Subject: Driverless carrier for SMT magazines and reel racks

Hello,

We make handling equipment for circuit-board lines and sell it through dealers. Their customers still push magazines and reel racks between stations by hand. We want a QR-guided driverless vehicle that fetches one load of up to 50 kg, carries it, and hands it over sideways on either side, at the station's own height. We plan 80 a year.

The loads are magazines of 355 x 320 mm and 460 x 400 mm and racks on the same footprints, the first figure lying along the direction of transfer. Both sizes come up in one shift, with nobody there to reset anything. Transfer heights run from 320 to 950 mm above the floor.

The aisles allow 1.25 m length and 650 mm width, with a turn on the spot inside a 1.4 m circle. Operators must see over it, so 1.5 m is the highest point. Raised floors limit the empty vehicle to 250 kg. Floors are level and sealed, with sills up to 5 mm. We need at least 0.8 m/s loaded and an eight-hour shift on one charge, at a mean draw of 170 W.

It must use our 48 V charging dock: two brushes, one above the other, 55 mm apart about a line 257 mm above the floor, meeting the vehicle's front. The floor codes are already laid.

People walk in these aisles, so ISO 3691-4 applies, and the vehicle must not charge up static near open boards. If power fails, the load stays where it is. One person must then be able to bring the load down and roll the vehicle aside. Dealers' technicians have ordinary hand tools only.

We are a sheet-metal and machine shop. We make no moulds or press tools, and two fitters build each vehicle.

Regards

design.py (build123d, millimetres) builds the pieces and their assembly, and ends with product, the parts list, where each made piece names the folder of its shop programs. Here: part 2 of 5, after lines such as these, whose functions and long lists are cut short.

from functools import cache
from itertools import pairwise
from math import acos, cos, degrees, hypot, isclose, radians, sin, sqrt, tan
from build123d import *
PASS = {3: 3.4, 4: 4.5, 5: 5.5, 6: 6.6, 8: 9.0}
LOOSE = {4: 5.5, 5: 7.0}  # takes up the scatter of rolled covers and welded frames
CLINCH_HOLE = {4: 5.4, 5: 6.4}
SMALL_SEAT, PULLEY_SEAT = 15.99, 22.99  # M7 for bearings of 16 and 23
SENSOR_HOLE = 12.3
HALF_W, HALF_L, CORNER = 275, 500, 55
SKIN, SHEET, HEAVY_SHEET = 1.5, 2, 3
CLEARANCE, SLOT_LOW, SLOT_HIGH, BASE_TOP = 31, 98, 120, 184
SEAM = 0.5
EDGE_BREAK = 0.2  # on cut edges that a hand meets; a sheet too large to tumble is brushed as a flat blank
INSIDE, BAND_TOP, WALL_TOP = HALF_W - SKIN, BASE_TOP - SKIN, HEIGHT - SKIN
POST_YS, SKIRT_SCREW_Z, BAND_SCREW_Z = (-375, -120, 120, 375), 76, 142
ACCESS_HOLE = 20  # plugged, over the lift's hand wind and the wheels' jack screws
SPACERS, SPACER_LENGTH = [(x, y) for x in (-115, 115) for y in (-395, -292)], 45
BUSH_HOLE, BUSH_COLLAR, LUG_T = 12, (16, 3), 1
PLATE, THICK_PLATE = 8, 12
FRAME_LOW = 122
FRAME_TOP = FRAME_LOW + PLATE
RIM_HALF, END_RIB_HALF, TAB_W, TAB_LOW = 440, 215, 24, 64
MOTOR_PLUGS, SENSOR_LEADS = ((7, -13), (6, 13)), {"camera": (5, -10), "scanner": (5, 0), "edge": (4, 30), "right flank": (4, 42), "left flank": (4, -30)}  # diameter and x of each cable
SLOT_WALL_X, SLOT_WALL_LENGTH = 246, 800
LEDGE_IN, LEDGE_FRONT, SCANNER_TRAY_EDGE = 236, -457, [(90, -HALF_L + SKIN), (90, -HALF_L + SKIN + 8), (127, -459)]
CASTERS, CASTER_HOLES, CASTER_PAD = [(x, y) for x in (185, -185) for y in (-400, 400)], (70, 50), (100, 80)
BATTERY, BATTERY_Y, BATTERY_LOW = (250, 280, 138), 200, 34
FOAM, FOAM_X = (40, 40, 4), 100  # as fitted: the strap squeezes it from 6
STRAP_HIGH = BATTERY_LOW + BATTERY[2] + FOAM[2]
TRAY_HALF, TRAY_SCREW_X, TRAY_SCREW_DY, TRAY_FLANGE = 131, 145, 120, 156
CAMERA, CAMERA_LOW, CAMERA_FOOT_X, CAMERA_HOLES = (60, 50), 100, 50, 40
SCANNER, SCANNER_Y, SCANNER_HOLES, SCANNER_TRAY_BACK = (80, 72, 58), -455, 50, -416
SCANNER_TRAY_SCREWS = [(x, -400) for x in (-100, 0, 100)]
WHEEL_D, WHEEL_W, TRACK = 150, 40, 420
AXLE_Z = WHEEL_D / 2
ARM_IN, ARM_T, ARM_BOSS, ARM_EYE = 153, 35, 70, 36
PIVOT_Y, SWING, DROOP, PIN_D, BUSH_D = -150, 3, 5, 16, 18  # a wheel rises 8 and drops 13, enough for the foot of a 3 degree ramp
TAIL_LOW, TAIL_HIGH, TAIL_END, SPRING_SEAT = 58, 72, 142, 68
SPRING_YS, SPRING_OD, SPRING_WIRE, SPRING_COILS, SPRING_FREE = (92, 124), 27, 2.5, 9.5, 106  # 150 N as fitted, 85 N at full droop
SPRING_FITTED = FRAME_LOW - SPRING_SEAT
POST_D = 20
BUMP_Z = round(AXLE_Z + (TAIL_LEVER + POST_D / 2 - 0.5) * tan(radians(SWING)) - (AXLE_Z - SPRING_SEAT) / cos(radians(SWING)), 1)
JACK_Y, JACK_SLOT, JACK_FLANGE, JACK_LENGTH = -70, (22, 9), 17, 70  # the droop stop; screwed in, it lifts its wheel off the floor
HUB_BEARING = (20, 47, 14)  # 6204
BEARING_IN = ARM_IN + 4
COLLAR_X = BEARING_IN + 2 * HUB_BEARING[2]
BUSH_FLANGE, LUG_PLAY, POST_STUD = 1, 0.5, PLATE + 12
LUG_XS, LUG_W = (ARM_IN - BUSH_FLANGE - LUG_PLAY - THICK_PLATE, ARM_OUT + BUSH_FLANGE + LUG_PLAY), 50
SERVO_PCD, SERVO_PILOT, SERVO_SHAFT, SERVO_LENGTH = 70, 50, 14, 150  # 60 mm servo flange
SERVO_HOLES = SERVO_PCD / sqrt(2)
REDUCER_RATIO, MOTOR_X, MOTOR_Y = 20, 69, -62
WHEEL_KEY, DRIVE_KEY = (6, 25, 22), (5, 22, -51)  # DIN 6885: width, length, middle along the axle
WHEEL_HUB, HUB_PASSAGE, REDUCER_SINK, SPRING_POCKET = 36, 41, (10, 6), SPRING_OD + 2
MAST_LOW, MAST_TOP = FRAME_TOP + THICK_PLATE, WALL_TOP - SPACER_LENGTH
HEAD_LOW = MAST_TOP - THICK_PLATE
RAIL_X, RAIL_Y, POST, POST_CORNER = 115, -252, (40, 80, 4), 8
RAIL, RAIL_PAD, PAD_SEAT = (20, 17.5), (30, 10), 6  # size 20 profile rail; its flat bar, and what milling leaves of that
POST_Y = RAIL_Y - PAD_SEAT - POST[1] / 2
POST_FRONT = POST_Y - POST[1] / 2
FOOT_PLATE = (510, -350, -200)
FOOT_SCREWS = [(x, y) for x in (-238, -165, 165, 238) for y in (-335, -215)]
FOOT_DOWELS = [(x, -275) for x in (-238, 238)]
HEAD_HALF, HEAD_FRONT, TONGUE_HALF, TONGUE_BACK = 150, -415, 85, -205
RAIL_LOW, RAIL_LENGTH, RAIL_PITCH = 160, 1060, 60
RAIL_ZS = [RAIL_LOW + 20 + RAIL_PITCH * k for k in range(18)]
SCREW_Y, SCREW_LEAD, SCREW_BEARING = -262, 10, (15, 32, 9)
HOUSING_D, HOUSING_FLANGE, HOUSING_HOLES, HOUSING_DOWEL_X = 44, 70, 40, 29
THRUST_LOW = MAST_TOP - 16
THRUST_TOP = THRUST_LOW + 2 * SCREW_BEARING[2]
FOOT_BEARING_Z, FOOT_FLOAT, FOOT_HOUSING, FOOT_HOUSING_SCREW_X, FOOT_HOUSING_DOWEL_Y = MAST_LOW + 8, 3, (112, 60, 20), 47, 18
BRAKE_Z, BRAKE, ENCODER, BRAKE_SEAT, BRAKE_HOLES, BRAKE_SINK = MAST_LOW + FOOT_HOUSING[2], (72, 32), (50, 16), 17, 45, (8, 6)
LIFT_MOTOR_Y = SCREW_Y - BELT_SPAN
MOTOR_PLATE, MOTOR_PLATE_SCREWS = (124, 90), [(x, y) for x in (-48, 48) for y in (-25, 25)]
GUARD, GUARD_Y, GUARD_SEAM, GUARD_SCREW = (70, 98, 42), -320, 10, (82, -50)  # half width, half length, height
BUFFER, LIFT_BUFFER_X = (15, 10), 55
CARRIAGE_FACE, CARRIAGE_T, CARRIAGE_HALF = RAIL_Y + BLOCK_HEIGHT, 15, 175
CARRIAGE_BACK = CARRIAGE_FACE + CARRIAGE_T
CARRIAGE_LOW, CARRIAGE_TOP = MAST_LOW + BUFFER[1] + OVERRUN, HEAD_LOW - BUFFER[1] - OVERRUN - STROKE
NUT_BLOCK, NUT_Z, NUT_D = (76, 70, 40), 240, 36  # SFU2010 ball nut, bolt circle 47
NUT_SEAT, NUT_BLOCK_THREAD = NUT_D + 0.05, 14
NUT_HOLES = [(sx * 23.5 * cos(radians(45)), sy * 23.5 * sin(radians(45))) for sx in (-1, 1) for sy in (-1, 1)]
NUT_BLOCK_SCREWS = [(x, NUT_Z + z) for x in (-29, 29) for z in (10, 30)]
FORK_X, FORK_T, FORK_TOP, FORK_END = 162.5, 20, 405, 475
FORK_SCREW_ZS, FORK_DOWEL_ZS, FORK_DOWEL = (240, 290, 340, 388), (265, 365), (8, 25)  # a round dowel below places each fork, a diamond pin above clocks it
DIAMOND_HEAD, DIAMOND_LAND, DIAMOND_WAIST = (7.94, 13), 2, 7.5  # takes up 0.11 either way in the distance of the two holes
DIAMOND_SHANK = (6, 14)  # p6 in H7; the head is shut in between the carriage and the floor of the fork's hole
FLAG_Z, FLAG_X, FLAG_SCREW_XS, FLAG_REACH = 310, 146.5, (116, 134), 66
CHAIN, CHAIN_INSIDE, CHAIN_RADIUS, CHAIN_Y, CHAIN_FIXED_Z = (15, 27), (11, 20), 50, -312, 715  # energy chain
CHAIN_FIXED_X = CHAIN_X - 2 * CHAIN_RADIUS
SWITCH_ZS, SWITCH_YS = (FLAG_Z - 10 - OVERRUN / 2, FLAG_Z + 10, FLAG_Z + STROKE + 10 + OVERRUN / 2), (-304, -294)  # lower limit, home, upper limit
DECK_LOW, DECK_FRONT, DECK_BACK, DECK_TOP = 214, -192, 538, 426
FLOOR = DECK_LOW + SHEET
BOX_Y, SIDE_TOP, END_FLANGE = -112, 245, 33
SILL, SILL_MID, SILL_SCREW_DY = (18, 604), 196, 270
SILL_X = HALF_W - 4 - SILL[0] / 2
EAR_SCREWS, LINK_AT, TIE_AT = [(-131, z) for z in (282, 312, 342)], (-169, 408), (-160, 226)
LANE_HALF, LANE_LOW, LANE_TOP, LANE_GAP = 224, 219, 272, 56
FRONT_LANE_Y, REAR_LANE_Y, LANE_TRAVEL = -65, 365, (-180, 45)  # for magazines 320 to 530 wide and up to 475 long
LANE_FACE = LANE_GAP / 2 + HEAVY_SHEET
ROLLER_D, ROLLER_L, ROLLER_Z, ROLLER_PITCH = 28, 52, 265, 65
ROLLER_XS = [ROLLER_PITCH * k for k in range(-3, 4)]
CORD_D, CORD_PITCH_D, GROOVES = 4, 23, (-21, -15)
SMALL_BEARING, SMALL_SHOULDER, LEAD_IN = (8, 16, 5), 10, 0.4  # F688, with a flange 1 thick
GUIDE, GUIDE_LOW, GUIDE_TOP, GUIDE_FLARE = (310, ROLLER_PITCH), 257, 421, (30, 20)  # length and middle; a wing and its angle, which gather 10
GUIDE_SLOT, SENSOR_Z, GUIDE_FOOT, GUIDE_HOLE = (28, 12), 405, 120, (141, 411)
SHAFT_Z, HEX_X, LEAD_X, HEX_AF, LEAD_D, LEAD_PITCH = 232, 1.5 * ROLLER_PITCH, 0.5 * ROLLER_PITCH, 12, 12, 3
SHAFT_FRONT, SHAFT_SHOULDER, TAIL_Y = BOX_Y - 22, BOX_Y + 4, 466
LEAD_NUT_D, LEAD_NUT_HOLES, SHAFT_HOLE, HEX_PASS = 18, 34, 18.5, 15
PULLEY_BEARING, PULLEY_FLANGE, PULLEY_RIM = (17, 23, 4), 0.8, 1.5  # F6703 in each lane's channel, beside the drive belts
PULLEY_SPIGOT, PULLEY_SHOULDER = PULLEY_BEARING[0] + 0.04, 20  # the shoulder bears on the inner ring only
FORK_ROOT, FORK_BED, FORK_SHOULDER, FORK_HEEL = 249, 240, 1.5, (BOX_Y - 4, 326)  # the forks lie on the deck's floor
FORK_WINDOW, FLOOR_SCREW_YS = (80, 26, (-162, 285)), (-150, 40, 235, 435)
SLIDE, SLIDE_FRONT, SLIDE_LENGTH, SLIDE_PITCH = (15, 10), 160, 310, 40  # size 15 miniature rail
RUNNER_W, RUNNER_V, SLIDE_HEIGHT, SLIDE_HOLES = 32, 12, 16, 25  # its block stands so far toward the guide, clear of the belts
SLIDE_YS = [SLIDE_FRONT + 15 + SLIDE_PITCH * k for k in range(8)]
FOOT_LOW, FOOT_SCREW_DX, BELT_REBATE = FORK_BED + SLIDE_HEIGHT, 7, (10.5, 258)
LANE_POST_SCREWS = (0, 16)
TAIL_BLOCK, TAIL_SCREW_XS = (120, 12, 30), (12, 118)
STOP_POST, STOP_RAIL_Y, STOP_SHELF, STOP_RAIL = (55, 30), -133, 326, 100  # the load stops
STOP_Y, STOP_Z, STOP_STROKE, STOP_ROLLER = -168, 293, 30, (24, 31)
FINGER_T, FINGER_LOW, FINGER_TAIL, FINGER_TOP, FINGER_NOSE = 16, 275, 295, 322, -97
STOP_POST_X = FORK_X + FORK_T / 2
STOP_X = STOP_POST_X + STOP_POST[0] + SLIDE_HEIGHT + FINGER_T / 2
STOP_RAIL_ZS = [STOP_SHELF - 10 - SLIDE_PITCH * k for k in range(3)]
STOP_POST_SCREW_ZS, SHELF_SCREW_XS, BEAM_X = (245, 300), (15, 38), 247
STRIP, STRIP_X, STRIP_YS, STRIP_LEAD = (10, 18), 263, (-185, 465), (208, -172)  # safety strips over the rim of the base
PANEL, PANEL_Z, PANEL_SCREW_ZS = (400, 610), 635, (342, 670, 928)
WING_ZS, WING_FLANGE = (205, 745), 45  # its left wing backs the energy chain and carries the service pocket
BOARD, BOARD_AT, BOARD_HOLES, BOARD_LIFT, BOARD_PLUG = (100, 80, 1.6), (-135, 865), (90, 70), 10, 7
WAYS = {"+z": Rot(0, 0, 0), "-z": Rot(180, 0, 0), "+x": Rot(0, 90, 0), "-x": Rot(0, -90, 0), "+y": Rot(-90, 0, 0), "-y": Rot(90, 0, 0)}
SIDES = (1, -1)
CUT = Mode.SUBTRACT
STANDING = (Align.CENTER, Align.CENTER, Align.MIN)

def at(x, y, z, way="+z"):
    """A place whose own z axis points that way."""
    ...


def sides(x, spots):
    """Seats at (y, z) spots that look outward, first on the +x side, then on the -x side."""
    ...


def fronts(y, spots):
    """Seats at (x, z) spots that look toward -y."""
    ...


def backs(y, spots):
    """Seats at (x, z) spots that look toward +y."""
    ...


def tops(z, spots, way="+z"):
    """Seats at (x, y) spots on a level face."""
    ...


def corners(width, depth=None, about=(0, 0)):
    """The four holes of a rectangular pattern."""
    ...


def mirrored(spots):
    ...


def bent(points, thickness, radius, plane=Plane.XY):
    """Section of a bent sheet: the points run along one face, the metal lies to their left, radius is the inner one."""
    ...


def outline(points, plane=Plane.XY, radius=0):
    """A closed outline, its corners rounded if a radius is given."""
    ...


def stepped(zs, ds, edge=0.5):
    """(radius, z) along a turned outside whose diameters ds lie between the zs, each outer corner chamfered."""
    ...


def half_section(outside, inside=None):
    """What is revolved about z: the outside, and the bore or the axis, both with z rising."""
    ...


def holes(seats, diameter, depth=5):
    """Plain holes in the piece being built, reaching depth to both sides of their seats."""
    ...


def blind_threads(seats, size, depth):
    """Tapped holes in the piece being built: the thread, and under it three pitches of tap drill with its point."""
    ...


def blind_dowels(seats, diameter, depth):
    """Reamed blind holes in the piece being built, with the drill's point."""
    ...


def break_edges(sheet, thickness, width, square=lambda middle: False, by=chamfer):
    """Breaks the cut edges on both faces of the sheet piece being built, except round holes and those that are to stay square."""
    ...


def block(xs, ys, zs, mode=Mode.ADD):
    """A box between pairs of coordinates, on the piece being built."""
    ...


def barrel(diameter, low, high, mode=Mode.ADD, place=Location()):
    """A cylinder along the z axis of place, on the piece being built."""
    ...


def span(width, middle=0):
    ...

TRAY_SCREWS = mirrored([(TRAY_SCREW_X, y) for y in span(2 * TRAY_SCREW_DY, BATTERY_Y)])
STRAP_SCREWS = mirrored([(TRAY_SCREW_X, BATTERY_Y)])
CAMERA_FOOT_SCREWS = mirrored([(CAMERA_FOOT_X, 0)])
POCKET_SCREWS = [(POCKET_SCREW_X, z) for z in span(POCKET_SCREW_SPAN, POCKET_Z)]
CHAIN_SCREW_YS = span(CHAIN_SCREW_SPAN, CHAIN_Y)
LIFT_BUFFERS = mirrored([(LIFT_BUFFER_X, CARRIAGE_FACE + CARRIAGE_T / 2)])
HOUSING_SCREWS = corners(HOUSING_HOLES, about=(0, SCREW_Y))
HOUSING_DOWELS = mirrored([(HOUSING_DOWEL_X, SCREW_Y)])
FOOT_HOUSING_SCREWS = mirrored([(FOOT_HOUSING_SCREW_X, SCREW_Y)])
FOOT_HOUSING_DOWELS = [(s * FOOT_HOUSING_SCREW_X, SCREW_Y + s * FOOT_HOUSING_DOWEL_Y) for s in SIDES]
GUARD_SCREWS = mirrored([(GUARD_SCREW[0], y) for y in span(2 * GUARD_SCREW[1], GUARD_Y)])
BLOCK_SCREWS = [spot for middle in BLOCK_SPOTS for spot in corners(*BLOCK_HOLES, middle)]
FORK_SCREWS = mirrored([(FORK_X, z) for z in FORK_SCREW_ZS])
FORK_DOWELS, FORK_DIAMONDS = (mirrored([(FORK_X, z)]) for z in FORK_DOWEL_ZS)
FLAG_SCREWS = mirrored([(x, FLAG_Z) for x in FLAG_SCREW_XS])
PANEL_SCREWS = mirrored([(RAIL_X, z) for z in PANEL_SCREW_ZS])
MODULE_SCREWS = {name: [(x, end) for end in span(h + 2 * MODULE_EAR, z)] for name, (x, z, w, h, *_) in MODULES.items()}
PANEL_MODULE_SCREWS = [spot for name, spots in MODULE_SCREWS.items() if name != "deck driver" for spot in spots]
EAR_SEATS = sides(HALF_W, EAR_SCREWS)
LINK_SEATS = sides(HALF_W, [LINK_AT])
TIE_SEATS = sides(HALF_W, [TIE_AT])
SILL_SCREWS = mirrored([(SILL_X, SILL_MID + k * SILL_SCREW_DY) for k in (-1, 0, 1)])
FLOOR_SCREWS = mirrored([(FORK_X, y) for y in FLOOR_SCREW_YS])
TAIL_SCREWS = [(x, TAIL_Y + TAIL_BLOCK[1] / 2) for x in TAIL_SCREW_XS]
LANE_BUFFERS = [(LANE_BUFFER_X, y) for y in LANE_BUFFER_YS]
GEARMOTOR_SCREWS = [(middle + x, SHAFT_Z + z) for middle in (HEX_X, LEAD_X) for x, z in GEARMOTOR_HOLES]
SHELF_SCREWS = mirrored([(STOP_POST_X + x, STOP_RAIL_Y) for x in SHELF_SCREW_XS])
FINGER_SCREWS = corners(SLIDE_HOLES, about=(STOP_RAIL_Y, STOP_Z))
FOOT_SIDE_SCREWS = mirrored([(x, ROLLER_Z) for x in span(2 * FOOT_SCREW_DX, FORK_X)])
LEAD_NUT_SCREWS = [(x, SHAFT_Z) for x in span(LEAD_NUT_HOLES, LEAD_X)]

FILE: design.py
def make_slot_ledge(edge=EDGE_BREAK):
    """Floors the scanner slot along one side."""
    side, end = INSIDE - SEAM, HALF_L - SKIN - SEAM
    (nose, _), (_, kink), (wide, _) = SCANNER_TRAY_EDGE
    front = [(LEDGE_IN, LEDGE_FRONT), (wide + 5, LEDGE_FRONT), (nose + 4, kink), (nose + 4, -end), (side, -end)]
    with BuildPart() as ledge:
        with BuildSketch() as plan:
            Polygon(*front, *[(x, -y) for x, y in reversed(front)], align=None)
            fillet(plan.vertices().group_by(Axis.X)[-1], CORNER - SKIN - SEAM)
            fillet(plan.vertices().filter_by(lambda v: v.X == LEDGE_IN), 15)
            with Locations(*[(INSIDE, y) for y in POST_YS]):
                Rectangle(2 * PLATE, TAB_W + 0.4, mode=CUT)
        extrude(amount=HEAVY_SHEET)
        break_edges(ledge, HEAVY_SHEET, edge)
    return ledge.part


def make_slot_wall():
    """Backs the scanner slot along one side, so that no finger gets through to the drive wheel."""
    with BuildPart() as wall:
        with BuildSketch(Plane.YZ):
            Rectangle(SLOT_WALL_LENGTH, FRAME_LOW - SLOT_LOW, align=(Align.CENTER, Align.MIN))
        extrude(amount=HEAVY_SHEET)
    return wall.part


def make_caster_pad():
    with BuildPart() as pad:
        with BuildSketch():
            RectangleRounded(*CASTER_PAD, 6)
        extrude(amount=THICK_PLATE)
        holes(tops(THICK_PLATE, corners(*CASTER_HOLES)), 8, THICK_PLATE)
    return pad.part


def make_pivot_lug():
    drop = FRAME_LOW - AXLE_Z
    with BuildPart() as lug:
        with BuildSketch() as side:
            Polygon((-LUG_W / 2, drop), (-ARM_EYE / 2, -ARM_EYE / 2), (ARM_EYE / 2, -ARM_EYE / 2), (LUG_W / 2, drop), align=None)
            fillet(side.vertices().group_by(Axis.Y)[0], 14)
        extrude(amount=THICK_PLATE)
        Hole(PIN_D / 2)
    return lug.part


def make_right_swing_arm():
    """Swing arm, about the wheel's axis, with its inner face on x = 0."""
    low, high = TAIL_LOW - AXLE_Z, TAIL_HIGH - AXLE_Z
    boss, eye = ARM_BOSS / 2, ARM_EYE / 2
    upper = [(boss + 25, high), (boss, boss), (-boss, boss), (-boss - 25, eye), (PIVOT_Y - eye, eye)]
    lower = [(PIVOT_Y - eye, -eye), (-boss - 25, -eye), (-boss, -boss), (boss, -boss), (boss + 25, low)]
    with BuildPart() as arm:
        with BuildSketch(Plane.YZ) as side:
            Polygon((TAIL_END, low), (TAIL_END, high), *upper, *lower, align=None)
            fillet(side.vertices().group_by(Axis.X)[0], eye - 1)
            fillet(side.vertices().filter_by(lambda v: abs(v.X) == boss), 8)
            fillet(side.vertices().filter_by(lambda v: abs(v.X) == boss + 25), 12)
        extrude(amount=ARM_T)
        barrel(HUB_BEARING[1], 0, COLLAR_X - ARM_IN, CUT, WAYS["+x"])
        barrel(HUB_PASSAGE, 0, ARM_T, CUT, WAYS["+x"])
        barrel(BUSH_D, 0, ARM_T, CUT, at(0, PIVOT_Y, 0, "+x"))
        with Locations(*[at(ARM_T, y, z, "+x") for y, z in corners(SERVO_HOLES)]):
            CounterBoreHole(PASS[5] / 2, REDUCER_SINK[0] / 2, REDUCER_SINK[1])
        holes(tops(high, [(ARM_T / 2, y) for y in SPRING_YS]), SPRING_POCKET, TAIL_HIGH - SPRING_SEAT)
        holes(tops(0, [(ARM_T / 2, JACK_Y)]), 8, eye)
    return arm.part


def make_left_swing_arm():
    with BuildPart() as arm:
        add(make_right_swing_arm())
        mirror(about=Plane.YZ, mode=Mode.REPLACE)
    return arm.part


AXLE_SEAT = 2 * HUB_BEARING[2] - 1.5
AXLE_ZS = (-68, -35, -AXLE_SEAT, 0, TRACK / 2 - WHEEL_W / 2 - COLLAR_X, TRACK / 2 - WHEEL_W / 2 - COLLAR_X + WHEEL_HUB - 1)
AXLE_OUTSIDE = stepped(AXLE_ZS, (SERVO_SHAFT - 0.02, HUB_BEARING[0], HUB_BEARING[0] + 0.01, 26, HUB_BEARING[0] - 0.02))
AXLE_GROOVE = (18.5, -AXLE_SEAT - 2, -AXLE_SEAT)  # relief of the lock nut's M20 x 1
AXLE_KEYWAYS = [(*WHEEL_KEY, 6.5), (*DRIVE_KEY, 4)]  # the last size is from the axis to the keyway's floor
AXLE_THREAD = 16


def make_axle():
    """About the shoulder that bears on the outer bearing."""
    with BuildPart() as axle:
        revolve(half_section(AXLE_OUTSIDE), Axis.Z)
        d, low, high = AXLE_GROOVE
        revolve(outline([(d / 2, low), (d, low), (d, high), (d / 2, high)], Plane.XZ), Axis.Z, mode=CUT)
        for width, length, middle, floor in AXLE_KEYWAYS:
            with BuildSketch(Plane.XZ.offset(-floor)):
                with Locations((0, middle)):
                    SlotOverall(length, width, rotation=90)
            extrude(amount=-width, mode=CUT)
        blind_threads([at(0, 0, AXLE_ZS[-1])], 8, AXLE_THREAD)
    return axle.part


def make_wheel_washer():
    with BuildPart() as washer:
        with BuildSketch():
            Circle(16)
            Circle(PASS[8] / 2, mode=CUT)
        extrude(amount=HEAVY_SHEET)
    return washer.part


PIN_GRIP = LUG_XS[1] + THICK_PLATE - LUG_XS[0]
PIN_OUTSIDE = stepped((-PIN_GRIP - 6, 0, 4), (PIN_D - 0.04, 22), 1)
PIN_GROOVE = (12, -PIN_GRIP - 2.15, -PIN_GRIP - 0.8)  # DIN 6799 clip 12


def make_pivot_pin():
    with BuildPart() as pin:
        revolve(half_section(PIN_OUTSIDE), Axis.Z)
        d, low, high = PIN_GROOVE
        revolve(outline([(d / 2, low), (d, low), (d, high), (d / 2, high)], Plane.XZ), Axis.Z, mode=CUT)
    return pin.part


SPRING_POST_OUTSIDE = stepped((BUMP_Z - FRAME_LOW, 0, POST_STUD), (POST_D, 8))
POST_RELIEF, TOMMY_HOLE = (6.4, 0, 2), (5, -12)


def make_spring_post():
    """Guides a spring; its end is the bump stop."""
    d, low, high = POST_RELIEF
    with BuildPart() as post:
        revolve(half_section(SPRING_POST_OUTSIDE), Axis.Z)
        revolve(outline([(d / 2, low), (d, low), (d, high), (d / 2, high)], Plane.XZ), Axis.Z, mode=CUT)
        holes([at(0, 0, TOMMY_HOLE[1], "+x")], TOMMY_HOLE[0], POST_D)
    return post.part


def make_spring():
    with BuildPart() as spring:
        with BuildSketch():
            Circle(SPRING_OD / 2)
            Circle(SPRING_OD / 2 - SPRING_WIRE, mode=CUT)
        extrude(amount=SPRING_FITTED)
    return spring.part


def make_battery_tray(edge=EDGE_BREAK):
    low, end = BATTERY_LOW - HEAVY_SHEET, BATTERY[1] / 2 + 2 * HEAVY_SHEET + 1
    half = [(TRAY_HALF, low), (TRAY_HALF, FRAME_TOP), (TRAY_FLANGE, FRAME_TOP)]
    with BuildPart() as tray:
        extrude(bent([(-x, z) for x, z in reversed(half)] + half, HEAVY_SHEET, HEAVY_SHEET, Plane.XZ), BATTERY[1] / 2 - 3, both=True)
        extrude(bent([(-end, low + 25), (-end, low), (end, low), (end, low + 25)], HEAVY_SHEET, HEAVY_SHEET, Plane.YZ), 100, both=True)
        holes(tops(FRAME_TOP, [(x, y - BATTERY_Y) for x, y in TRAY_SCREWS + STRAP_SCREWS]), PASS[6])
        break_edges(tray, HEAVY_SHEET, edge)
    return tray.part


def make_battery_strap():
    low = FRAME_TOP + HEAVY_SHEET
    half = [(TRAY_HALF - HEAVY_SHEET, STRAP_HIGH), (TRAY_HALF - HEAVY_SHEET, low), (TRAY_FLANGE, low)]
    with BuildPart() as strap:
        extrude(bent([(-x, z) for x, z in reversed(half)] + half, HEAVY_SHEET, HEAVY_SHEET, Plane.XZ), FOAM[1] / 2, both=True)
        holes(tops(low, mirrored([(TRAY_SCREW_X, 0)])), PASS[6])
    return strap.part


def make_camera_bracket():
    high = CAMERA_LOW + CAMERA[1] - FRAME_TOP
    half = [(CAMERA[0] / 2 + 4, high), (CAMERA[0] / 2 + 4, 0), (CAMERA_FOOT_X + 12, 0)]
    with BuildPart() as bracket:
        extrude(bent([(-x, z) for x, z in reversed(half)] + half, SHEET, SHEET, Plane.XZ), CAMERA[0] / 2, both=True)
        with BuildSketch():  # slots to set the camera over the axle
            with Locations(*CAMERA_FOOT_SCREWS):
                SlotOverall(12, PASS[5], rotation=90)
        extrude(amount=SHEET, mode=CUT)
        holes(tops(high, corners(CAMERA_HOLES)), PASS[4])
    return bracket.part


def make_scanner_tray(edge=EDGE_BREAK):
    """The white tray in the slot, one at each end; its apron backs the bumper."""
    front, wide = SCANNER_TRAY_EDGE[0][1], SCANNER_TRAY_EDGE[-1][0]
    section = [(SCANNER_TRAY_BACK + 26, FRAME_LOW), (SCANNER_TRAY_BACK, FRAME_LOW), (SCANNER_TRAY_BACK, SLOT_LOW), (front, SLOT_LOW), (front, CLEARANCE + 4)]
    half = [*SCANNER_TRAY_EDGE, (wide, SCANNER_TRAY_BACK + 26)]
    with BuildPart() as tray:
        extrude(bent(section, HEAVY_SHEET, HEAVY_SHEET, Plane.YZ), wide, both=True)
        extrude(outline(half + [(-x, y) for x, y in reversed(half)]), FRAME_LOW, mode=Mode.INTERSECT)
        holes(tops(SLOT_LOW, [(0, SCANNER_Y)]), 60)
        holes(tops(SLOT_LOW, corners(SCANNER_HOLES, about=(0, SCANNER_Y))), PASS[3])
        holes(tops(FRAME_LOW, SCANNER_TRAY_SCREWS), PASS[5])
        break_edges(tray, HEAVY_SHEET, edge)
    return tray.part


# ---- Mast and lift
def make_mast_foot():
    width, front, back = FOOT_PLATE
    with BuildPart() as foot:
        with BuildSketch():
            with Locations((0, (front + back) / 2)):
                RectangleRounded(width, back - front, 8)
            with Locations(FOOT_DOWELS[1]):  # the second dowel only clocks the mast
                SlotOverall(14, 10.2, mode=CUT)
        extrude(amount=THICK_PLATE)
        holes(tops(THICK_PLATE, FOOT_SCREWS + mirrored([(RAIL_X, POST_Y)])), PASS[8], THICK_PLATE)  # the last two vent the posts
        holes(tops(THICK_PLATE, FOOT_DOWELS[:1]), 10, THICK_PLATE)
        holes(tops(THICK_PLATE, FOOT_HOUSING_SCREWS + FOOT_HOUSING_DOWELS), 6, THICK_PLATE)
        holes(tops(THICK_PLATE, LIFT_BUFFERS), 4, THICK_PLATE)
    return foot.part


def make_mast_post():
    width, depth, wall = POST
    with BuildPart() as post:
        with BuildSketch(Plane.XY.offset(MAST_LOW)):
            RectangleRounded(width, depth, POST_CORNER)
            RectangleRounded(width - 2 * wall, depth - 2 * wall, POST_CORNER - wall, mode=CUT)
        extrude(amount=HEAD_LOW - MAST_LOW)
        holes(backs(depth / 2, [(0, z) for z in RAIL_ZS]), PASS[6], wall + 1)  # room for the tap and the screws' tips
        holes(fronts(-depth / 2, [(0, z) for z in PANEL_SCREW_ZS]), 5, wall + 1)
        holes([at(width / 2, y - POST_Y, z, "+x") for z in SWITCH_ZS for y in SWITCH_YS], 3, wall + 1)
    return post.part


def make_rail_pad():
    """Flat bar on a post's back; the rail's seat and shoulder are milled into it on the welded mast."""
    width, thickness = RAIL_PAD
    with BuildPart() as pad:
        block(span(width), (-PAD_SEAT, thickness - PAD_SEAT), (RAIL_LOW, RAIL_LOW + RAIL_LENGTH))
        block((-width, RAIL[0] / 2), (0, thickness), (MAST_LOW, MAST_TOP), CUT)
        holes(backs(0, [(0, z) for z in RAIL_ZS]), 5, PAD_SEAT)
    return pad.part


def make_mast_head():
    """Notched so that the blocks slide onto the rails, and slotted so that the screw goes in from behind."""
    half = [(HEAD_HALF, HEAD_FRONT), (HEAD_HALF, RAIL_Y - 1), (TONGUE_HALF, RAIL_Y - 1), (TONGUE_HALF, TONGUE_BACK)]
    with BuildPart() as head:
        with BuildSketch() as plan:
            Polygon(*half, *[(-x, y) for x, y in reversed(half)], align=None)
            fillet(plan.vertices(), 6)
            with Locations((0, SCREW_Y)):
                Circle(HOUSING_D / 2 + 1, mode=CUT)  # two dowels place the housing; they are reamed from the milled rail seats
                Rectangle(22, TONGUE_BACK - SCREW_Y, align=(Align.CENTER, Align.MIN), mode=CUT)
            with Locations((0, LIFT_MOTOR_Y)):
                RectangleRounded(66, 76, 4, mode=CUT)
        extrude(amount=THICK_PLATE)
        holes(tops(THICK_PLATE, HOUSING_SCREWS + HOUSING_DOWELS + SPACERS + GUARD_SCREWS), 5, THICK_PLATE)
        holes(tops(THICK_PLATE, [(x, LIFT_MOTOR_Y + y) for x, y in MOTOR_PLATE_SCREWS]), 6, THICK_PLATE)
        holes(tops(THICK_PLATE, LIFT_BUFFERS), 4, THICK_PLATE)
    return head.part


SEAT_R, PASSAGE_R, SHOULDER = SCREW_BEARING[1] / 2, 13.5, THRUST_LOW - MAST_TOP
THRUST_BORE = [(PASSAGE_R, SHOULDER - 6), (PASSAGE_R, SHOULDER), (SEAT_R, SHOULDER), (SEAT_R, PLATE - 0.5), (SEAT_R + 0.5, PLATE)]
THRUST_HOUSING = stepped((SHOULDER - 6, 0, PLATE), (HOUSING_D, HOUSING_FLANGE)), THRUST_BORE
CAP_LOW, CAP_T = THRUST_TOP - MAST_TOP - PLATE - 0.2, 4  # the spigot clamps the outer rings before the flange seats
THRUST_CAP = stepped((CAP_LOW, 0, CAP_T), (SCREW_BEARING[1] - 0.05, HOUSING_FLANGE)), [(PASSAGE_R, CAP_LOW), (PASSAGE_R, CAP_T)]


def make_thrust_housing():
    with BuildPart() as housing:
        revolve(half_section(*THRUST_HOUSING), Axis.Z)
        holes(tops(PLATE, corners(HOUSING_HOLES)), PASS[5], PLATE)
        holes(tops(PLATE, mirrored([(HOUSING_DOWEL_X, 0)])), 5, PLATE)
    return housing.part


def make_thrust_cap():
    with BuildPart() as cap:
        revolve(half_section(*THRUST_CAP), Axis.Z)
        holes(tops(CAP_T, corners(HOUSING_HOLES)), PASS[5], CAP_T)
    return cap.part


FOOT_SEAT = FOOT_BEARING_Z - MAST_LOW - FOOT_FLOAT  # the bearing floats both ways, and takes up the welded mast's length


def make_foot_housing():
    height = FOOT_HOUSING[2]
    with BuildPart() as housing:
        Box(*FOOT_HOUSING, align=STANDING)
        with Locations((0, 0, height)):
            CounterBoreHole(PASSAGE_R, SEAT_R, height - FOOT_SEAT)
        chamfer(housing.edges().filter_by(GeomType.CIRCLE).group_by(Axis.Z)[-1], 0.5)
        holes(tops(height, mirrored([(FOOT_HOUSING_SCREW_X, 0)])), PASS[6], height)
        holes(tops(height, [(x, y - SCREW_Y) for x, y in FOOT_HOUSING_DOWELS]), 6, height)
        with Locations(*tops(0, corners(BRAKE_HOLES), "-z")):
            CounterBoreHole(PASS[4] / 2, BRAKE_SINK[0] / 2, BRAKE_SINK[1])
    return housing.part


def make_motor_plate():
    """Slides on its slots to tension the belt."""
    with BuildPart() as plate:
        with BuildSketch():
            RectangleRounded(*MOTOR_PLATE, 6)
            Circle(SERVO_PILOT / 2 + 0.15, mode=CUT)
            with Locations(*MOTOR_PLATE_SCREWS):
                SlotOverall(22, PASS[6], rotation=90, mode=CUT)
        extrude(amount=PLATE)
        holes(tops(PLATE, corners(SERVO_HOLES)), 5, PLATE)
    return plate.part


def make_belt_guard():
    """One half of the fence round the lift's belt, which the roof closes; the aerial's cable passes the seam."""
    side, end, high = GUARD
    low, (screw_x, screw_y) = 2 * SKIN + SEAM, GUARD_SCREW
    with BuildPart() as guard:
        extrude(bent([(side, high), (side, 0), (screw_x + 9, 0)], SKIN, SKIN, Plane.XZ.offset(-screw_y)), 12, both=True)
        mirror(about=Plane.YZ)
        extrude(bent([(side, -GUARD_SEAM / 2), (side, -end), (-side, -end), (-side, -GUARD_SEAM / 2)], SKIN, SKIN, Plane.XY.offset(low)), high - low)
        holes(tops(0, mirrored([GUARD_SCREW])), LOOSE[5])
    return guard.part


def make_nut_block():
    """About the screw's axis; it rests on the ball nut's flange."""
    width, depth, height = NUT_BLOCK
    back = CARRIAGE_FACE - SCREW_Y
    with BuildPart() as nut_block:
        block(span(width), (back - depth, back), (0, height))
        Hole(NUT_SEAT / 2)
        blind_threads(tops(0, NUT_HOLES, "-z"), 6, NUT_BLOCK_THREAD)
        blind_threads(backs(back, [(x, z - NUT_Z) for x, z in NUT_BLOCK_SCREWS]), 6, NUT_BLOCK_THREAD)
    return nut_block.part


def make_carriage_plate():
    middle = (CARRIAGE_LOW + CARRIAGE_TOP) / 2
    with BuildPart() as plate:
        with BuildSketch(Plane.XZ):
            with Locations((0, middle)):
                RectangleRounded(2 * CARRIAGE_HALF, CARRIAGE_TOP - CARRIAGE_LOW, 8)
            with Locations((0, 345)):
                RectangleRounded(130, 70, 15, mode=CUT)
        extrude(amount=-CARRIAGE_T)
        holes(fronts(0, BLOCK_SCREWS), PASS[5], CARRIAGE_T)
        holes(fronts(0, NUT_BLOCK_SCREWS), PASS[6], CARRIAGE_T)
        holes(fronts(0, FORK_SCREWS), PASS[8], CARRIAGE_T)
        holes(fronts(0, FORK_DOWELS), FORK_DOWEL[0], CARRIAGE_T)
        holes(fronts(0, FORK_DIAMONDS), DIAMOND_SHANK[0], CARRIAGE_T)
        holes(fronts(0, FLAG_SCREWS), 5, CARRIAGE_T)
    return plate.part


def fork_side(stock=0):
    """The fork's outline before the rail's seat is milled, with so much stock on the face that meets the carriage."""
    face, heel, shoulder = CARRIAGE_BACK - stock, FORK_HEEL[0], FORK_BED + FORK_SHOULDER
    top = [(SLIDE_FRONT - 15, shoulder), (SLIDE_FRONT - 40, FORK_ROOT), (heel, FORK_ROOT), FORK_HEEL, (CARRIAGE_BACK + 30, FORK_TOP), (face, FORK_TOP)]
    with BuildSketch(Plane.YZ) as side:
        Polygon((face, FLOOR), (FORK_END, FLOOR), (FORK_END, shoulder), *top, align=None)
        fillet(side.vertices().filter_by(lambda v: v.X in (heel, CARRIAGE_BACK + 30)), 10)
        with Locations(FORK_WINDOW[2]):
            SlotOverall(*FORK_WINDOW[:2], rotation=90, mode=CUT)
    return side.sketch


def make_fork():
    """Reaches through the tower's back and runs along inside the deck; heel and rail seat are milled, and the tray hangs under it."""
    with BuildPart() as fork:
        extrude(fork_side(), FORK_T / 2, both=True)
        break_edges(fork, FORK_T, EDGE_BREAK, lambda point: isclose(point.Y, CARRIAGE_BACK))  # the heel is milled afterwards
        with BuildSketch(Plane.XY.offset(FORK_BED)):
            with Locations(((FORK_T - SLIDE[0]) / 2, (SLIDE_FRONT + FORK_END) / 2)):
                SlotCenterToCenter(FORK_END - SLIDE_FRONT, FORK_T, rotation=90)
        extrude(amount=FORK_SHOULDER, mode=CUT)
        blind_threads(fronts(CARRIAGE_BACK, [(0, z) for z in FORK_SCREW_ZS]), 8, 18)
        blind_dowels(fronts(CARRIAGE_BACK, [(0, z) for z in FORK_DOWEL_ZS]), FORK_DOWEL[0], FORK_DOWEL[1] - CARRIAGE_T + 4)
        blind_threads(tops(FORK_BED, [(0, y) for y in SLIDE_YS]), 3, 8)
        blind_threads(tops(FORK_ROOT, [(0, FRONT_LANE_Y - v) for v in LANE_POST_SCREWS]), 5, 10)
        blind_threads(tops(FLOOR, [(0, y) for y in FLOOR_SCREW_YS], "-z"), 5, 10)
        holes([at(0, STOP_RAIL_Y, z, "+x") for z in STOP_POST_SCREW_ZS], PASS[6], FORK_T)
    return fork.part


def carriage_angle(reach):
    """An angle on the carriage's front that reaches forward beside a post, in the piece being built."""
    extrude(bent([(FLAG_X + HEAVY_SHEET, -reach), (FLAG_X + HEAVY_SHEET, 0), (FLAG_SCREW_XS[0] - 10, 0)], HEAVY_SHEET, HEAVY_SHEET), 10, both=True)
    holes(fronts(0, [(x, 0) for x in FLAG_SCREW_XS]), PASS[5])


def make_carriage_bracket():
    """Trips the lift's switches."""
    with BuildPart() as bracket:
        carriage_angle(FLAG_REACH)
    return bracket.part


def make_chain_bracket():
    """Carries the energy chain's moving end."""
    with BuildPart() as bracket:
        carriage_angle(CARRIAGE_FACE - CHAIN_Y + CHAIN[1] / 2)
        holes([at(FLAG_X, y - CARRIAGE_FACE, 0, "+x") for y in CHAIN_SCREW_YS], 4)
    return bracket.part


def make_electrical_plate():
    wing = CHAIN_FIXED_X - CHAIN[0] / 2 - HEAVY_SHEET
    with BuildPart() as plate:
        with BuildSketch():
            with Locations((0, PANEL_Z)):
                RectangleRounded(*PANEL, 8)
        extrude(amount=HEAVY_SHEET)
        section = [(20 - PANEL[0] / 2, HEAVY_SHEET), (wing, HEAVY_SHEET), (wing, -WING_FLANGE)]
        extrude(bent(section, HEAVY_SHEET, HEAVY_SHEET, Plane.XZ.offset(-sum(WING_ZS) / 2)), (WING_ZS[1] - WING_ZS[0]) / 2, both=True)
        holes(tops(0, PANEL_SCREWS), PASS[5])
        holes(tops(0, POCKET_SCREWS), PASS[4])
        holes(tops(0, PANEL_MODULE_SCREWS) + [at(wing, CHAIN_FIXED_Z, POST_FRONT - y, "+x") for y in CHAIN_SCREW_YS], 4)
        holes(tops(0, corners(*BOARD_HOLES, BOARD_AT)), 3)
    return plate.part


def make_output_board():
    """The bare board that switches side lamps, sounder, fan and charge contactor."""
    with BuildPart() as board:
        with BuildSketch():
            Rectangle(*BOARD[:2])
        extrude(amount=BOARD[2])
        holes(tops(0, corners(*BOARD_HOLES)), 3.2)
    return board.part


# ---- Deck
def make_deck_tray(edge=EDGE_BREAK):
    """Floor and sides, with a tall ear at the front of each side and a ledge for each sill."""
    wall, ledge = SIDE_TOP - 2 * SHEET, SILL_X - SILL[0] / 2
    trough = [(-HALF_W, DECK_TOP), (-HALF_W, DECK_LOW), (HALF_W, DECK_LOW), (HALF_W, DECK_TOP)]
    lipped = [(-ledge, SIDE_TOP), (-HALF_W, SIDE_TOP), (-HALF_W, DECK_LOW), (HALF_W, DECK_LOW), (HALF_W, SIDE_TOP), (ledge, SIDE_TOP)]
    with BuildPart() as tray:
        extrude(bent(trough, SHEET, SHEET, Plane.XZ.offset(-DECK_BACK)), DECK_BACK - DECK_FRONT)
        block(span(2 * HALF_W), (BOX_Y, DECK_BACK), (wall, DECK_TOP), CUT)
        extrude(bent(lipped, SHEET, SHEET, Plane.XZ.offset(-SILL_MID)), SILL[1] / 2, both=True)
        holes(tops(FLOOR, FLOOR_SCREWS), LOOSE[5])
        holes(tops(FLOOR, TAIL_SCREWS), CLINCH_HOLE[5])
        holes(tops(FLOOR, LANE_BUFFERS) + tops(SIDE_TOP, SILL_SCREWS), CLINCH_HOLE[4])
        holes(tops(FLOOR, mirrored([STRIP_LEAD])), SENSOR_HOLE)
        holes(EAR_SEATS + TIE_SEATS, PASS[4])
        holes(LINK_SEATS, SENSOR_HOLE)
        break_edges(tray, SHEET, edge, lambda point: any(isclose(point.Y, end) for end in span(SILL[1], SILL_MID)))  # the sills cover the ledges' ends
    return tray.part


def make_end_wall(edge=EDGE_BREAK):
    low, flange, flat = SIDE_TOP - 2 * SHEET, -END_FLANGE, HALF_W - 3 * SHEET
    with BuildPart() as wall:
        extrude(bent([(0, FLOOR), (0, DECK_TOP), (flange, DECK_TOP)], SHEET, SHEET, Plane.YZ), flat, both=True)
        extrude(bent([(HALF_W, flange), (HALF_W, 0), (-HALF_W, 0), (-HALF_W, flange)], SHEET, SHEET, Plane.XY.offset(low)), DECK_TOP - 3 * SHEET - low)
        break_edges(wall, SHEET, edge)
    return wall.part

def make_box_wall(edge=EDGE_BREAK):
    """Closes the deck's front box and carries its motors, sensors and driver."""
    side, flange = HALF_W - SHEET, -30
    with BuildPart() as wall:
        extrude(bent([(0, FLOOR), (0, DECK_TOP), (-18, DECK_TOP)], SHEET, SHEET, Plane.YZ), side - 3 * SHEET, both=True)
        extrude(bent([(side, flange), (side, 0), (-side, 0), (-side, flange)], SHEET, SHEET, Plane.XY.offset(FLOOR + 6)), DECK_TOP - FLOOR - 12)
        with BuildSketch(Plane.XZ):  # it drops over the stops' fingers, the forks and the lead screw
            for x, width, top in (*[(s * STOP_X, FINGER_T + 2, STOP_Z + STOP_ROLLER[0] / 2 + 2) for s in SIDES], *[(s * FORK_X, FORK_T + 2, FORK_ROOT + 6) for s in SIDES], (LEAD_X, 10, SHAFT_Z + 5)):
                with Locations((x, FLOOR)):
                    RectangleRounded(width, 2 * (top - FLOOR), 1)
        extrude(amount=SHEET, mode=CUT)
        holes(backs(0, [(HEX_X, SHAFT_Z)]), HEX_PASS)
        holes(backs(0, [(GUIDE[1], SENSOR_Z)] + mirrored([(BEAM_X, LINK_AT[1])])), SENSOR_HOLE)
        holes(backs(0, GEARMOTOR_SCREWS), CLINCH_HOLE[4])
        holes(backs(0, MODULE_SCREWS["deck driver"]), 4)
        holes(sides(side, [(y - BOX_Y, z) for y, z in EAR_SCREWS]), CLINCH_HOLE[4])
        break_edges(wall, SHEET, edge)
    return wall.part


def make_sill(edge=EDGE_BREAK):
    with BuildPart() as sill:
        with BuildSketch():
            RectangleRounded(*SILL, 2)
        extrude(amount=SHEET)
        holes(tops(0, [(0, k * SILL_SCREW_DY) for k in (-1, 0, 1)]), PASS[4])
        break_edges(sill, SHEET, edge)
    return sill.part


def lane_openings(plane, width, top):
    """What a lane's wall lets through: forks and rails in notches of that width and top, shafts, and the screws of rollers and feet."""
    with BuildSketch(plane) as openings:
        with Locations(*mirrored([(FORK_X, LANE_LOW)])):
            RectangleRounded(width, 2 * (top - LANE_LOW), 1)
        with Locations(*mirrored([(HEX_X, SHAFT_Z), (LEAD_X, SHAFT_Z)])):
            Circle(SHAFT_HOLE / 2)
        with Locations(*mirrored([(LEAD_X, LANE_LOW)])):  # the fixed lane drops over the lead screw
            Rectangle(LEAD_D + 1, 2 * (SHAFT_Z - LANE_LOW))
        with Locations(*[(x, ROLLER_Z) for x in ROLLER_XS], *FOOT_SIDE_SCREWS):
            Circle(PASS[4] / 2)
    return openings.sketch


def make_lane_channel(edge=EDGE_BREAK, seat=PULLEY_SEAT):
    """A lane's inner wall with both its ends, about the lane's middle; +y is the guide's side. It has a seat for the pulley's bearing in either lane."""
    end = LANE_GAP / 2 - SEAM
    with BuildPart() as channel:
        plan = [(-LANE_HALF, end), (-LANE_HALF, -LANE_FACE), (LANE_HALF, -LANE_FACE), (LANE_HALF, end)]
        extrude(bent(plan, HEAVY_SHEET, HEAVY_SHEET, Plane.XY.offset(LANE_LOW)), LANE_TOP - LANE_LOW)
        extrude(lane_openings(Plane.XZ.offset(LANE_GAP / 2), FORK_T + 2, FORK_BED + SLIDE[1] + 1), HEAVY_SHEET, mode=CUT)
        with BuildSketch(Plane.XZ.offset(LANE_GAP / 2)):  # the wall reaches as low round each seat as the pulley does
            with Locations(*mirrored([(HEX_X, SHAFT_Z)])):
                Circle(ROLLER_D / 2)
        extrude(amount=HEAVY_SHEET)
        holes(fronts(-LANE_FACE, mirrored([(HEX_X, SHAFT_Z)])), seat)
        holes(fronts(-LANE_FACE, LEAD_NUT_SCREWS), CLINCH_HOLE[4])
        break_edges(channel, HEAVY_SHEET, edge)
    return channel.part


def make_lane_wall(edge=EDGE_BREAK):
    with BuildPart() as wall:
        with BuildSketch(Plane.XZ.offset(-LANE_FACE)):
            with Locations((0, (LANE_LOW + LANE_TOP) / 2)):
                RectangleRounded(2 * LANE_HALF, LANE_TOP - LANE_LOW, 2)
        extrude(amount=HEAVY_SHEET)
        extrude(lane_openings(Plane.XZ.offset(-LANE_FACE), RUNNER_W + 2, FOOT_LOW + SEAM), HEAVY_SHEET, mode=CUT)
        break_edges(wall, HEAVY_SHEET, edge)
    return wall.part


def lane_support(low):
    """A block between a lane's walls, from that height up, in the piece being built; a belt runs under its rebate."""
    spots = [(x, ROLLER_Z) for x in span(2 * FOOT_SCREW_DX)]
    block(span(RUNNER_W), span(LANE_GAP), (low, LANE_TOP))
    block(span(RUNNER_W), (-LANE_GAP / 2, BELT_REBATE[0] - LANE_GAP / 2), (low, BELT_REBATE[1]), CUT)
    blind_threads(fronts(-LANE_GAP / 2, spots) + backs(LANE_GAP / 2, spots), 4, 10)


def make_lane_foot():
    """Stands the moving lane on a runner block."""
    with BuildPart() as foot:
        lane_support(FOOT_LOW)
        holes(tops(LANE_TOP, corners(SLIDE_HOLES, about=(0, RUNNER_V))), PASS[3], LANE_TOP - FOOT_LOW)
    return foot.part


def make_lane_post():
    """Stands the fixed lane on a fork."""
    with BuildPart() as post:
        lane_support(FORK_ROOT)
        holes(tops(LANE_TOP, [(0, v) for v in LANE_POST_SCREWS]), PASS[5], LANE_TOP - FORK_ROOT)
    return post.part


def make_guide_plate(edge=EDGE_BREAK):
    """Stainless side guide with flared ends; the load sensor looks through the slot of the fixed one."""
    flare, angle = GUIDE_FLARE
    flat = GUIDE[0] / 2 - flare
    tip = (flat + flare * cos(radians(angle)), flare * sin(radians(angle)))
    with BuildPart() as guide:
        extrude(bent([(-tip[0], tip[1]), (-flat, 0), (flat, 0), tip], HEAVY_SHEET, HEAVY_SHEET, Plane.XY.offset(GUIDE_LOW)), GUIDE_TOP - GUIDE_LOW)
        with BuildSketch(Plane.XZ):
            with Locations((0, SENSOR_Z)):
                SlotOverall(*GUIDE_SLOT)
        extrude(amount=-HEAVY_SHEET, mode=CUT)
        for s in SIDES:
            block((s * GUIDE_FOOT, s * GUIDE[0]), (0, flare), (GUIDE_LOW, LANE_TOP), CUT)
            holes([Pos(s * flat, 0) * Rot(0, 0, s * angle) * at(s * (GUIDE_HOLE[0] - flat), 0, GUIDE_HOLE[1], "-y")], PASS[5])
        holes(fronts(0, [(k * ROLLER_PITCH, ROLLER_Z) for k in (-1, 0, 1)] + mirrored([(x - GUIDE[1], z) for x, z in FOOT_SIDE_SCREWS if x > 0])), PASS[4])
        break_edges(guide, HEAVY_SHEET, edge)
    return guide.part


ROLLER_OUTSIDE = stepped(span(ROLLER_L), (ROLLER_D,))
PULLEY_ZS = (-LANE_FACE, PULLEY_FLANGE - LANE_GAP / 2, PULLEY_FLANGE + 1 - LANE_GAP / 2, LANE_GAP / 2 - SEAM, LANE_FACE)
PULLEY_OUTSIDE = stepped(PULLEY_ZS, (PULLEY_SPIGOT, PULLEY_SHOULDER, ROLLER_D, PULLEY_SPIGOT))
GROOVE_D, GROOVE_W = CORD_PITCH_D - CORD_D, CORD_D


def cord_grooves():
    """Section of the two round-bottomed grooves of a roller or pulley."""
    with BuildSketch(Plane.XZ) as grooves:
        with Locations(*[(GROOVE_D / 2, z) for z in GROOVES]):
            with Locations((ROLLER_D / 4, 0)):
                SlotOverall(ROLLER_D / 2, GROOVE_W)
    return grooves.sketch


def make_roller():
    with BuildPart() as roller:
        revolve(half_section(ROLLER_OUTSIDE), Axis.Z)
        revolve(cord_grooves(), Axis.Z, mode=CUT)
        Hole(SMALL_SEAT / 2)
        chamfer(roller.edges().filter_by(GeomType.CIRCLE).filter_by(lambda edge: edge.radius < GROOVE_D / 2 - 1), LEAD_IN)
    return roller.part


AXLE_SHOULDER = ROLLER_L / 2 + 1 - SMALL_BEARING[2]
ROLLER_AXLE_OUTSIDE = stepped((-LANE_GAP / 2, -AXLE_SHOULDER, AXLE_SHOULDER, LANE_GAP / 2), (SMALL_BEARING[0], SMALL_SHOULDER, SMALL_BEARING[0]), 0.3)
ROLLER_AXLE_THREAD = 10


def make_roller_axle():
    with BuildPart() as axle:
        revolve(half_section(ROLLER_AXLE_OUTSIDE), Axis.Z)
        blind_threads([at(0, 0, LANE_GAP / 2), at(0, 0, -LANE_GAP / 2, "-z")], 4, ROLLER_AXLE_THREAD)
    return axle.part


PULLEY_AF, PULLEY_LEAD_IN = HEX_AF + 0.15, 1.5


def make_drive_pulley():
    """Slides on the hexagon shaft. One spigot is pressed into the bearing that takes the belts' pull; the other runs clear in the lane's wall."""
    with BuildPart() as pulley:
        revolve(half_section(PULLEY_OUTSIDE), Axis.Z)
        revolve(cord_grooves(), Axis.Z, mode=CUT)
        with BuildSketch():
            RegularPolygon(PULLEY_AF / 2, 6, major_radius=False)
        extrude(amount=LANE_GAP, both=True, mode=CUT)
        with Locations(at(0, 0, LANE_FACE), at(0, 0, -LANE_FACE, "-z")):
            CounterSinkHole(PULLEY_AF / 2 - 1, PULLEY_AF / 2 + PULLEY_LEAD_IN, counter_sink_angle=90)
    return pulley.part


SHAFT_ZS = (SHAFT_FRONT, SHAFT_SHOULDER, TAIL_Y - 1, TAIL_Y + 7)
SHAFT_FLAT = (3, SHAFT_FRONT + 20)  # from the axis, and as far as
HEX_END = SHAFT_ZS[2] - 2  # a round shoulder behind it bears on the inner ring only


def make_hexagon_shaft():
    with BuildPart() as shaft:
        with BuildSketch(Plane.XY.offset(SHAFT_ZS[1])):
            RegularPolygon(HEX_AF / 2, 6, major_radius=False)
        extrude(amount=HEX_END - SHAFT_ZS[1])
        revolve(half_section(stepped(SHAFT_ZS, (SMALL_BEARING[0], SMALL_SHOULDER, SMALL_BEARING[0]))), Axis.Z)
        block(span(HEX_AF), (SHAFT_FLAT[0], HEX_AF), (SHAFT_FRONT, SHAFT_FLAT[1]), CUT)
    return shaft.part


def make_tail_block():
    """Holds the hexagon shaft's rear bearing, and the pair that takes the lead screw's thrust both ways."""
    width, depth, height = TAIL_BLOCK
    with BuildPart() as tail:
        block(span(width, (HEX_X + LEAD_X) / 2), (0, depth), (0, height))
        holes(fronts(0, [(x, SHAFT_Z - FLOOR) for x in (HEX_X, LEAD_X)]), SMALL_SEAT, depth)
        holes(tops(height, [(x, depth / 2) for x in TAIL_SCREW_XS]), PASS[5], height)
    return tail.part


def make_stop_post():
    """Stands out from a fork and carries a load stop's rail."""
    width, depth = STOP_POST
    with BuildPart() as post:
        block((0, width), span(depth), (FLOOR + 2, STOP_SHELF))
        blind_threads([at(0, 0, z, "-x") for z in STOP_POST_SCREW_ZS], 6, 17)
        blind_threads([at(width, 0, z, "+x") for z in STOP_RAIL_ZS], 3, 8)
        blind_threads(tops(STOP_SHELF, [(x, 0) for x in SHELF_SCREW_XS]), 6, 11)
    return post.part


def make_stop_bracket():
    """The shelf on a stop's post, for its solenoid and its sensor."""
    near, far = STOP_POST_X + 5, STOP_X + 16
    front, back = span(STOP_POST[1], STOP_RAIL_Y)
    with BuildPart() as bracket:
        extrude(outline([(near, front), (STOP_X - 19, front), (STOP_X - 19, STOP_Y - 19), (far, STOP_Y - 19), (far, back), (near, back)], radius=3), HEAVY_SHEET / 2, both=True)
        holes(tops(0, [(STOP_X, STOP_Y)]), 20.3)
        holes(tops(0, [(STOP_X, STOP_RAIL_Y)]), SENSOR_HOLE)
        holes(tops(0, SHELF_SCREWS[:2]), PASS[6])
    return bracket.part


def make_stop_finger():
    """Rides on a runner block, which takes the magazine's push; the solenoid only moves its tail."""
    front, back = span(RUNNER_W, STOP_RAIL_Y)
    low, high = span(STOP_ROLLER[0], STOP_Z)
    side = [(STOP_Y - 10, FINGER_LOW), (back, FINGER_LOW), (back, low), (FINGER_NOSE, low), (FINGER_NOSE, high), (back, high),
            (back, FINGER_TOP), (front, FINGER_TOP), (front, FINGER_TAIL), (STOP_Y - 10, FINGER_TAIL)]
    with BuildPart() as finger:
        extrude(outline(side, Plane.YZ, 2), FINGER_T / 2, both=True)
        holes([at(0, y, z, "+x") for y, z in FINGER_SCREWS], PASS[3], FINGER_T)
        holes(tops(FINGER_LOW, [(0, STOP_Y)]), PASS[4], FINGER_TAIL - FINGER_LOW)
        blind_threads(backs(FINGER_NOSE, [(0, STOP_Z)]), 8, 14)
    return finger.part


# ---- Standard parts, to their catalogue sizes
@cache
def cap_screw(size, length):
    """ISO 4762"""
    head, key = {3: (5.5, 2.5), 4: (7, 3), 5: (8.5, 4), 6: (10, 5), 8: (13, 6)}[size]
    with BuildPart() as screw:
        barrel(size, -length, 0)
        barrel(head, 0, size)
        with BuildSketch(Plane.XY.offset(size)):
            RegularPolygon(key / 2, 6, major_radius=False)
        extrude(amount=-0.55 * size, mode=CUT)
    return screw.part


@cache
def button_screw(size, length):
    """ISO 7380"""
    head, key, high = *{3: (5.7, 2), 4: (7.6, 2.5), 5: (9.5, 3), 6: (10.5, 4), 8: (14, 5)}[size], 0.55 * size
    with BuildPart() as screw:
        revolve(half_section([(size / 2, -length), (size / 2, 0), (head / 2, 0), (head / 2, 0.2 * high), (0.4 * head, 0.65 * high), (0.24 * head, high)]), Axis.Z)
        with BuildSketch(Plane.XY.offset(high)):
            RegularPolygon(key / 2, 6, major_radius=False)
        extrude(amount=-0.6 * high, mode=CUT)
    return screw.part


def countersunk_screw(length):
    """ISO 10642 M5"""
    with BuildPart() as screw:
        revolve(half_section([(2.5, -length), (2.5, -3.1), (5.6, 0)]), Axis.Z)
        with BuildSketch():
            RegularPolygon(1.5, 6, major_radius=False)
        extrude(amount=-2, mode=CUT)
    return screw.part


@cache
def hexagon(bore, flats, height):
    with BuildPart() as nut:
        with BuildSketch():
            RegularPolygon(flats / 2, 6, major_radius=False)
            Circle(bore / 2, mode=CUT)
        extrude(amount=height)
    return nut.part


@cache
def ring(bore, outside, height):
    with BuildPart() as washer:
        barrel(outside, 0, height)
        Hole(bore / 2)
    return washer.part


@cache
def collared(bore, sleeve, length, collar, height):
    """A sleeve below z = 0 with a collar above it: clinch nuts and flanged bushes."""
    with BuildPart() as bush:
        barrel(sleeve, -length, 0)
        barrel(collar, 0, height)
        Hole(bore / 2)
    return bush.part


@cache
def rod(diameter, low, high):
    with BuildPart() as pin:
        barrel(diameter, low, high)
    return pin.part


def diamond_pin():
    """Locating pin, about its shoulder; its head is relieved to two lands on x, which are pressed in square to the line of the holes."""
    (head, height), (shank, length), half = DIAMOND_HEAD, DIAMOND_SHANK, DIAMOND_LAND / 2
    reach = sqrt((head / 2) ** 2 - half ** 2)
    relief = [(head, half), (reach, half), (0, DIAMOND_WAIST / 2), (-reach, half), (-head, half), (0, 2 * head)]
    with BuildPart() as pin:
        revolve(half_section([(shank / 2 - 0.5, -length), (shank / 2 + 0.01, 1 - length), (shank / 2 + 0.01, 0), (head / 2, 0), (head / 2, height - 3), (head / 2 - 0.8, height)]), Axis.Z)
        for s in SIDES:
            extrude(outline([(s * x, s * y) for x, y in relief]), height, dir=(0, 0, 1), mode=CUT)
    return pin.part


@cache
def lock_nut(size):
    """ISO 10511"""
    flats, threaded, height = {3: (5.5, 2.4, 4), 4: (7, 3.2, 5), 5: (8, 4.7, 6.2), 8: (13, 6.8, 9.2)}[size]
    with BuildPart() as nut:
        add(hexagon(size, flats, threaded))
        add(Pos(0, 0, threaded) * ring(size, 0.92 * flats, height - threaded))
    return nut.part


def spacer(size, flats, length, stud):
    with BuildPart() as post:
        with BuildSketch():
            RegularPolygon(flats / 2, 6, major_radius=False)
        extrude(amount=length)
        barrel(size, -stud, 0)
        barrel(size, length - stud - 1, length, CUT)
    return post.part


def flange_screw(length):
    """DIN 6921 M8"""
    with BuildPart() as screw:
        with BuildSketch():
            RegularPolygon(6.5, 6, major_radius=False)
        extrude(amount=8)
        barrel(JACK_FLANGE, 0, 1.5)
        barrel(8, -length, 0)
    return screw.part


def ring_lug():
    """Its barrel lies along +x."""
    with BuildPart() as lug:
        barrel(11, 0, LUG_T)
        block((0, 12), span(6), (0, LUG_T))
        barrel(7, 10, 22, place=at(0, 0, 3.5, "+x"))
        Hole(2.65)
    return lug.part


def clip(bore, outside, thickness, mouth):
    with BuildPart() as circlip:
        add(ring(bore, outside, thickness))
        block(span(mouth), (0, outside), (0, thickness), CUT)
    return circlip.part


def parallel_key(width, length):
    with BuildPart() as key:
        with BuildSketch(Plane.XZ):
            SlotOverall(length, width, rotation=90)
        extrude(amount=-width)
    return key.part


def bearing_rings(bore, outside, width, flange=0, rim=2):
    """Inner ring, and outer ring with its sunk seals; a flange, larger by the rim, stands above z = 0, the rest below."""
    race, low = round(bore + 0.32 * (outside - bore), 1), flange - width if flange else 0
    with BuildPart() as inner:
        barrel(race, low, low + width)
        Hole(bore / 2)
    with BuildPart() as outer:
        barrel(outside, low, low + width)
        if flange:
            barrel(outside + rim, 0, flange)
        for z in (low, low + width - 0.3):
            barrel(outside - 0.3 * (outside - bore), z, z + 0.3, CUT)
        Hole(race / 2 + 0.03)
    return inner.part, outer.part


def buffer():
    with BuildPart() as rubber:
        barrel(BUFFER[0], 0, BUFFER[1])
        barrel(4, -6, 0)
    return rubber.part


def blanking_plug():
    with BuildPart() as cap:
        barrel(ACCESS_HOLE + 4, 0, 1)
        barrel(ACCESS_HOLE, -5, 0)
    return cap.part


def tie_mount():
    with BuildPart() as mount:
        block(span(10), span(20), (0, 8))
        block(span(10), (5, 8), (2, 6), CUT)
        Hole(2)
    return mount.part


# ---- Bought units
def servo():
    """400 W servo with brake and encoder, about the face of its flange, its plugs at the far end."""
    with BuildPart() as motor:
        with BuildSketch():
            RectangleRounded(60, 60, 4)
        extrude(amount=-8)
        with BuildSketch() as stator:
            Rectangle(60, 60)
            chamfer(stator.vertices(), 18)
        extrude(amount=28 - SERVO_LENGTH)
        barrel(56, 8 - SERVO_LENGTH, 0)
        barrel(SERVO_PILOT, 0, 3)
        for d, x in MOTOR_PLUGS:
            barrel(17, -SERVO_LENGTH, -100, place=Pos(x, 0))
        holes(tops(0, corners(SERVO_HOLES)), PASS[5], 8)
        barrel(SERVO_SHAFT + 0.1, -20, 3, CUT)
        barrel(30.1, -80.05, -19.95, CUT)
    return motor.part


def servo_rotor():
    """Its shaft comes with the key fitted."""
    with BuildPart() as rotor:
        barrel(30, -80, -20)
        barrel(SERVO_SHAFT, -20, 30)
        block((0, 9), span(5), (8, 28))
    return rotor.part


def keyed_bore(diameter, low, high, width, reach, turn=0):
    """A bore with its keyway, in the piece being built."""
    barrel(diameter, low, high, CUT)
    with Locations(Rot(0, 0, turn)):
        block((0, reach), span(width), (low, high), CUT)


def reducer():
    """Right-angle planetary reducer, about the face of its output flange; the motor's side is -y."""
    inlet = at(0, MOTOR_Y, MOTOR_X - ARM_IN, "+y")
    with BuildPart() as case:
        with BuildSketch():
            RectangleRounded(62, 62, 4)
        extrude(amount=-10)
        barrel(HUB_BEARING[1] - 0.02, 0, BEARING_IN - ARM_IN)
        barrel(60, MOTOR_X - ARM_IN, 0)
        with BuildSketch(Plane(inlet)):
            RectangleRounded(62, 62, 4)
        extrude(amount=31 - MOTOR_Y)
        holes(tops(0, corners(SERVO_HOLES)), 5, 10)
        holes([inlet * Pos(x, y) for x, y in corners(SERVO_HOLES)], 5, 12)
        barrel(38, -3, 4, CUT)
        barrel(30.1, -73, 0, CUT)
        barrel(42.1, -50.05, -19.95, CUT)
        barrel(SERVO_PILOT + 0.02, 0, 4, CUT, inlet)
        barrel(22.1, 0, 80.05, CUT, inlet)
        barrel(30.1, 13.95, 30.05, CUT, inlet)
    return case.part


def reducer_output():
    with BuildPart() as output:
        barrel(30, -72.8, -3)
        barrel(42, -50, -20)
        keyed_bore(SERVO_SHAFT, -40, 0, 5, 9.3, 90)
    return output.part


def reducer_input():
    with BuildPart() as hub:
        barrel(22, 6, 80)
        barrel(30, 14, 30)
        keyed_bore(SERVO_SHAFT, 0, 32, 5, 9.3)
    return hub.part


def drive_wheel():
    tread = WHEEL_D / 2
    with BuildPart() as wheel:
        revolve(half_section([(18, 0), (20, 10), (56, 10), (58, 0), (tread - 3, 0), (tread, 3), (tread, WHEEL_W - 3), (tread - 3, WHEEL_W), (58, WHEEL_W), (56, 26), (22, 26), (20, WHEEL_HUB)]), Axis.Z)
        keyed_bore(HUB_BEARING[0], 0, WHEEL_W, 6, 12.8, 90)
    return wheel.part


def caster_plate():
    with BuildPart() as plate:
        with BuildSketch():
            RectangleRounded(90, 70, 8)
        extrude(amount=-6)
        holes(tops(0, corners(*CASTER_HOLES)), PASS[8], 6)
        barrel(20, -18, -6)
        barrel(34, -21, -15)
    return plate.part
